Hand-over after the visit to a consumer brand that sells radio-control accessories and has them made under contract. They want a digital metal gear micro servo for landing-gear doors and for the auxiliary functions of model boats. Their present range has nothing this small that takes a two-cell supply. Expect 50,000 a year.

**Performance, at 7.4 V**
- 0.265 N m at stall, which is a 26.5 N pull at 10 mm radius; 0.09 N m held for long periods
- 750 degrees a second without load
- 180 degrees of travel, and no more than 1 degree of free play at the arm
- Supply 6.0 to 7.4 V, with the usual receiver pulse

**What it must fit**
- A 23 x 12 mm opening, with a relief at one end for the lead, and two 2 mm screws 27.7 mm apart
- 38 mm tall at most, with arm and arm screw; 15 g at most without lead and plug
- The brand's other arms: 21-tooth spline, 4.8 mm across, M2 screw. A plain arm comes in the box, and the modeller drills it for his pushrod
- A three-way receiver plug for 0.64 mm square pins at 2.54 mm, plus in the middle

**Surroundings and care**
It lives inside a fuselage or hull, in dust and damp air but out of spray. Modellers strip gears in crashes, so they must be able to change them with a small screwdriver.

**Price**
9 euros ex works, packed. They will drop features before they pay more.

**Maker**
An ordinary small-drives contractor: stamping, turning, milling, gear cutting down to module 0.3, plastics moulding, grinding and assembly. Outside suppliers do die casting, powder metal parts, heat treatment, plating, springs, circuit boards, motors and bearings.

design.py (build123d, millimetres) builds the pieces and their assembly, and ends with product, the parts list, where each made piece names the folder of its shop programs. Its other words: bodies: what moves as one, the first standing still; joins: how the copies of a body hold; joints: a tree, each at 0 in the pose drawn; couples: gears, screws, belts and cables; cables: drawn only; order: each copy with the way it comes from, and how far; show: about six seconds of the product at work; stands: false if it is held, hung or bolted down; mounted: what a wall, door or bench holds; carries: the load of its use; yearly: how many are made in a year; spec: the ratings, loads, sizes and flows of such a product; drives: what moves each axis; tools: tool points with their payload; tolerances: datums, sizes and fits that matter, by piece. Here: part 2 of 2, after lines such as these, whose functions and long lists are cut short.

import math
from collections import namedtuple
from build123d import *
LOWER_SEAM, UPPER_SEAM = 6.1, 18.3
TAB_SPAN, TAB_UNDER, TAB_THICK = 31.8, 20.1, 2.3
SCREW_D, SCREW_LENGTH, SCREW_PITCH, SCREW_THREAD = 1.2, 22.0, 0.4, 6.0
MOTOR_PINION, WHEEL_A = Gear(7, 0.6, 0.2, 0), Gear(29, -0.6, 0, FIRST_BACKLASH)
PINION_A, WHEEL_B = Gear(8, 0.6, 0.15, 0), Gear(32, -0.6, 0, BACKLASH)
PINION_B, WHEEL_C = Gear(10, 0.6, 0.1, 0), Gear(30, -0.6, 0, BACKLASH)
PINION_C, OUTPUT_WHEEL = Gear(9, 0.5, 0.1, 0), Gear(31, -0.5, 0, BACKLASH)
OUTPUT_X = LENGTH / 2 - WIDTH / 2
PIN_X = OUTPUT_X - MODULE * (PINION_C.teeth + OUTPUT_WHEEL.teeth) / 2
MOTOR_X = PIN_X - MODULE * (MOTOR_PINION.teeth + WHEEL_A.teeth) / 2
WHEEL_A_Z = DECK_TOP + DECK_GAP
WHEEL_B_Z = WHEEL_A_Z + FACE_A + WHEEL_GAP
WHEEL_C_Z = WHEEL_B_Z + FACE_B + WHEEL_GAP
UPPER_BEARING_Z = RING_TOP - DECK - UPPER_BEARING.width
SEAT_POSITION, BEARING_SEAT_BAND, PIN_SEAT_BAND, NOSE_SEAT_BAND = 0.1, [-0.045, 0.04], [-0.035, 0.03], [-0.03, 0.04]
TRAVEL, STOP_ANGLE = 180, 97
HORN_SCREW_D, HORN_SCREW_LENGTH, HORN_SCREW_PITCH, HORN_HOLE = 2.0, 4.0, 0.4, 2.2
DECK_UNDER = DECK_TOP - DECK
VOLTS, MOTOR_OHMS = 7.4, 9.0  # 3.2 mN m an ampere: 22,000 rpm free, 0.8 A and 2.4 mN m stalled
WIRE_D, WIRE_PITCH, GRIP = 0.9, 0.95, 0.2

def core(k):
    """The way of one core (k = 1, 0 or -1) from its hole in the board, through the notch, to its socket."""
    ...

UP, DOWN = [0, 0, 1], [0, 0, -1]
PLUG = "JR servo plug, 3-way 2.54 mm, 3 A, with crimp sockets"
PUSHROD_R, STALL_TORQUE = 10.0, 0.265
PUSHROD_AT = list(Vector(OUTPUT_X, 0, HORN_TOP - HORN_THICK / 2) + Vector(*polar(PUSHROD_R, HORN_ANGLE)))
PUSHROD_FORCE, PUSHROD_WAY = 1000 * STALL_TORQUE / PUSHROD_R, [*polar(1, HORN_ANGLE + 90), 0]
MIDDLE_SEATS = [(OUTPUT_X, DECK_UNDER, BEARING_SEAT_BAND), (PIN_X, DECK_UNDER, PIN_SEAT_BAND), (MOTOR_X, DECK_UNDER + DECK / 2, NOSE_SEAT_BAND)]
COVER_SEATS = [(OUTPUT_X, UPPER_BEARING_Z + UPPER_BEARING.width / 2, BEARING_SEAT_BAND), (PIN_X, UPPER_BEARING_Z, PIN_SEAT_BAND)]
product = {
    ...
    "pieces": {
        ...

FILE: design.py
        "Case screw": {"bought": "thread-forming pan head screw 1.2 x 22, cross recess, nickel plated", "material": "cold-heading steel C10C", "finish": "nickel",
                       "threads": [{"male": True, "d": SCREW_D, "pitch": -SCREW_PITCH, "from": [0, 0, SCREW_THREAD - SCREW_LENGTH], "to": [0, 0, -SCREW_LENGTH]}]},
        "Horn screw": {"bought": "pan head screw JIS B 1111 M2 x 4, cross recess, nickel plated, with nylon locking patch", "material": "cold-heading steel C10C", "finish": "nickel",
                       "threads": [{"male": True, "d": HORN_SCREW_D, "pitch": HORN_SCREW_PITCH, "from": [0, 0, 0], "to": [0, 0, -HORN_SCREW_LENGTH]}]},
        "Plug": {"bought": PLUG, "material": "PA6", "finish": "black plastic", "grams": 0.2},
        "Plug contact": {"bought": PLUG, "material": "phosphor bronze", "finish": "gold", "grams": 0.05},
    },
    "bodies": {
        "case": ["Middle case-1"],
        "output": ["Output gear-1", "Horn-1", "Horn screw-1", "Upper bearing inner ring-1", "Lower bearing inner ring-1", "Potentiometer shaft-1"],
        "gear C": ["Wheel C-1", "Pinion C-1"],
        "gear B": ["Wheel B-1", "Pinion B-1"],
        "gear A": ["Wheel A-1", "Pinion A-1"],
        "rotor": ["Motor rotor-1", "Motor pinion-1"],
    },
    # The output slides into both inner rings. A push on the horn goes through the stem's shoulder into the lower bearing,
    # a pull through the collar into the upper one, and each outer ring passes it to a shoulder of the case: gear B carries neither.
    # The horn pushes onto its spline with about 30 N, and the potentiometer's slit shaft onto the stem's flat with 1 to 2 N.
    # Teeth and plain bores are greased; the grease is not drawn
    "joins": [
        ["Wheel A-1", "Pinion A-1", "press"],
        ["Wheel B-1", "Pinion B-1", "press"],
        ["Wheel C-1", "Pinion C-1", "press"],
        ["Motor pinion-1", "Motor rotor-1", "press"],
        ["Gear pin-1", "Middle case-1", "press"],
        ["Lower bearing outer ring-1", "Middle case-1", "press"],
        ["Upper bearing outer ring-1", "Top cover-1", "press"],
        ["Horn-1", "Output gear-1", "press"],
        ["Potentiometer shaft-1", "Output gear-1", "press"],
        ["Motor-1", "Middle case-1", "glue"],
        ["Potentiometer-1", "Middle case-1", "glue"],
        ["Control board-1", "Motor-1", "solder"],
        ["Control board-1", "Potentiometer-1", "solder"],
        ["Label-1", "Top cover-1", "glue"],
        ["Insulating pad-1", "Bottom cover-1", "glue"],
    ],
    # The range is the controller's; the lug meets its stops 7 degrees beyond each end.
    "joints": [
        {"name": "output", "type": "hinge", "on": "case", "moves": "output", "at": [OUTPUT_X, 0, UPPER_BEARING_Z], "axis": UP, "range": [-TRAVEL / 2, TRAVEL / 2]},
        {"name": "gear C", "type": "hinge", "on": "case", "moves": "gear C", "at": [PIN_X, 0, WHEEL_C_Z], "axis": UP},
        {"name": "gear B", "type": "hinge", "on": "case", "moves": "gear B", "at": [OUTPUT_X, 0, WHEEL_B_Z], "axis": UP},
        {"name": "gear A", "type": "hinge", "on": "case", "moves": "gear A", "at": [PIN_X, 0, WHEEL_A_Z], "axis": UP},
        {"name": "rotor", "type": "hinge", "on": "case", "moves": "rotor", "at": [MOTOR_X, 0, DECK_UNDER], "axis": UP},
    ],
    "couples": [
        {"follows": "gear C", "drive": "output", "ratio": -OUTPUT_WHEEL.teeth / PINION_C.teeth, "between": ["Pinion C-1", "Output gear-1"]},
        {"follows": "gear B", "drive": "gear C", "ratio": -WHEEL_C.teeth / PINION_B.teeth, "between": ["Pinion B-1", "Wheel C-1"]},
        {"follows": "gear A", "drive": "gear B", "ratio": -WHEEL_B.teeth / PINION_A.teeth, "between": ["Pinion A-1", "Wheel B-1"]},
        {"follows": "rotor", "drive": "gear A", "ratio": -WHEEL_A.teeth / MOTOR_PINION.teeth, "between": ["Motor pinion-1", "Wheel A-1"]},
    ],
    # 171 : 1 at 65% turns the motor's 2.4 mN m and 22,000 rpm into 0.267 N m and 770 degrees a second.
    # A third of stall may be held; stall itself is borne for a few seconds only, as in all servos of this class.
    "drives": [{"joint": "output", "by": ["Motor-1", "Motor rotor-1"], "rated": 0.09, "peak": STALL_TORQUE, "speed": 750, "brake": False}],
    # The rating, 2.7 kgf cm, is a pushrod's pull in the horn's plane at stall, not a weight that hangs on the horn
    "tools": [{"on": "Horn-1", "at": PUSHROD_AT, "payload_kg": 2.7}],
    # Supply: one rail, VBAT, 6.0 to 7.4 V from the receiver through the plug's middle socket and the red core (28 AWG, 1.4 A), back through the black core; 0.85 A at stall.
    # Logic: 3.3 V, 10 mA, from the board's regulator U2, for the controller U1 and the potentiometer's track.
    # Motor: its two tabs are soldered into the board, across the H-bridge Q1 to Q4 (4 A MOSFETs). Potentiometer: its three legs likewise, the wiper to U1's converter.
    # Command: the white core brings the receiver's pulse to U1. There is no brake and no stop button: taking the supply away stops the drive.
    "cables": [{"d": WIRE_D, "finish": finish, "through": core(k)} for k, finish in ((1, "white plastic"), (0, "red plastic"), (-1, "black plastic"))],
    "order": [
        {"put": ["Middle case-1"]},
        {"put": ["Gear pin-1"], "from": UP, "travel": 6},
        {"put": ["Lower bearing outer ring-1", "Lower bearing inner ring-1"], "from": UP, "travel": 14},
        # Motor, board and potentiometer are soldered together in an open jig, and go into the case as one unit
        {"group": "electrics", "steps": [
            {"put": ["Motor-1", "Motor rotor-1"]},
            {"put": ["Motor pinion-1"], "from": UP, "travel": 4},
            {"put": ["Control board-1"], "from": DOWN, "travel": 5},
            {"put": ["Potentiometer-1", "Potentiometer shaft-1"], "from": UP, "travel": 18}]},
        {"put": ["@electrics"], "from": DOWN, "travel": 20},
        {"group": "bottom", "steps": [{"put": ["Bottom cover-1"]}, {"put": ["Insulating pad-1"], "from": UP, "travel": 8}]},
        {"put": ["@bottom"], "from": DOWN, "travel": 8},
        *[step for name in "ABC" for step in (
            {"group": f"gear {name}", "steps": [{"put": [f"Wheel {name}-1"]}, {"put": [f"Pinion {name}-1"], "from": UP, "travel": 5}]},
            {"put": [f"@gear {name}"], "from": UP, "travel": 12})],
        {"put": ["Output gear-1"], "from": UP, "travel": 16},
        # The upper bearing is pressed home in the loose cover, and then slides over its journal
        {"group": "top", "steps": [{"put": ["Top cover-1"]}, {"put": ["Upper bearing outer ring-1", "Upper bearing inner ring-1"], "from": DOWN, "travel": 12}]},
        {"put": ["@top"], "from": UP, "travel": 16},
        {"put": [f"Case screw-{k}" for k in (1, 2, 3, 4)], "from": DOWN, "travel": 23},
        {"put": ["Label-1"], "from": UP, "travel": 10},
        {"put": ["Horn-1"], "from": UP, "travel": 6},
        {"put": ["Horn screw-1"], "from": UP, "travel": 7},
        # The plug comes crimped on the lead, which is soldered to the board before that goes in
        {"put": ["Plug-1", "Plug contact-1", "Plug contact-2", "Plug contact-3"], "from": [0, 1, 0], "travel": 10},
    ],
    "show": [
        {"move": {"output": 90}, "seconds": 1.2},
        {"move": {"output": -90}, "seconds": 2},
        {"move": {"output": 45}, "seconds": 1.2},
        {"move": {"output": -20}, "seconds": 0.8},
        {"move": {"output": 0}, "seconds": 0.8},
    ],
    "tolerances": {name: {"features": [{"at": [x, 0, z - seam], "size": band, "position": SEAT_POSITION} for x, z, band in seats]}
                   for name, seam, seats in (("Middle case", LOWER_SEAM, MIDDLE_SEATS), ("Top cover", UPPER_SEAM, COVER_SEATS))},
    "stands": False,
    "mounted": ["Top cover-1"],
    "carries": [{"on": ["Horn-1"], "newtons": PUSHROD_FORCE, "way": PUSHROD_WAY}],
    "spec": {
        "grams": 12,
        "volts": VOLTS,
        "size": [TAB_SPAN, None, None],
        "loads": [{"joint": "output", "newton_metres": STALL_TORQUE}, {"on": "Horn-1", "newtons": PUSHROD_FORCE, "way": PUSHROD_WAY, "at": PUSHROD_AT}],
    },
}
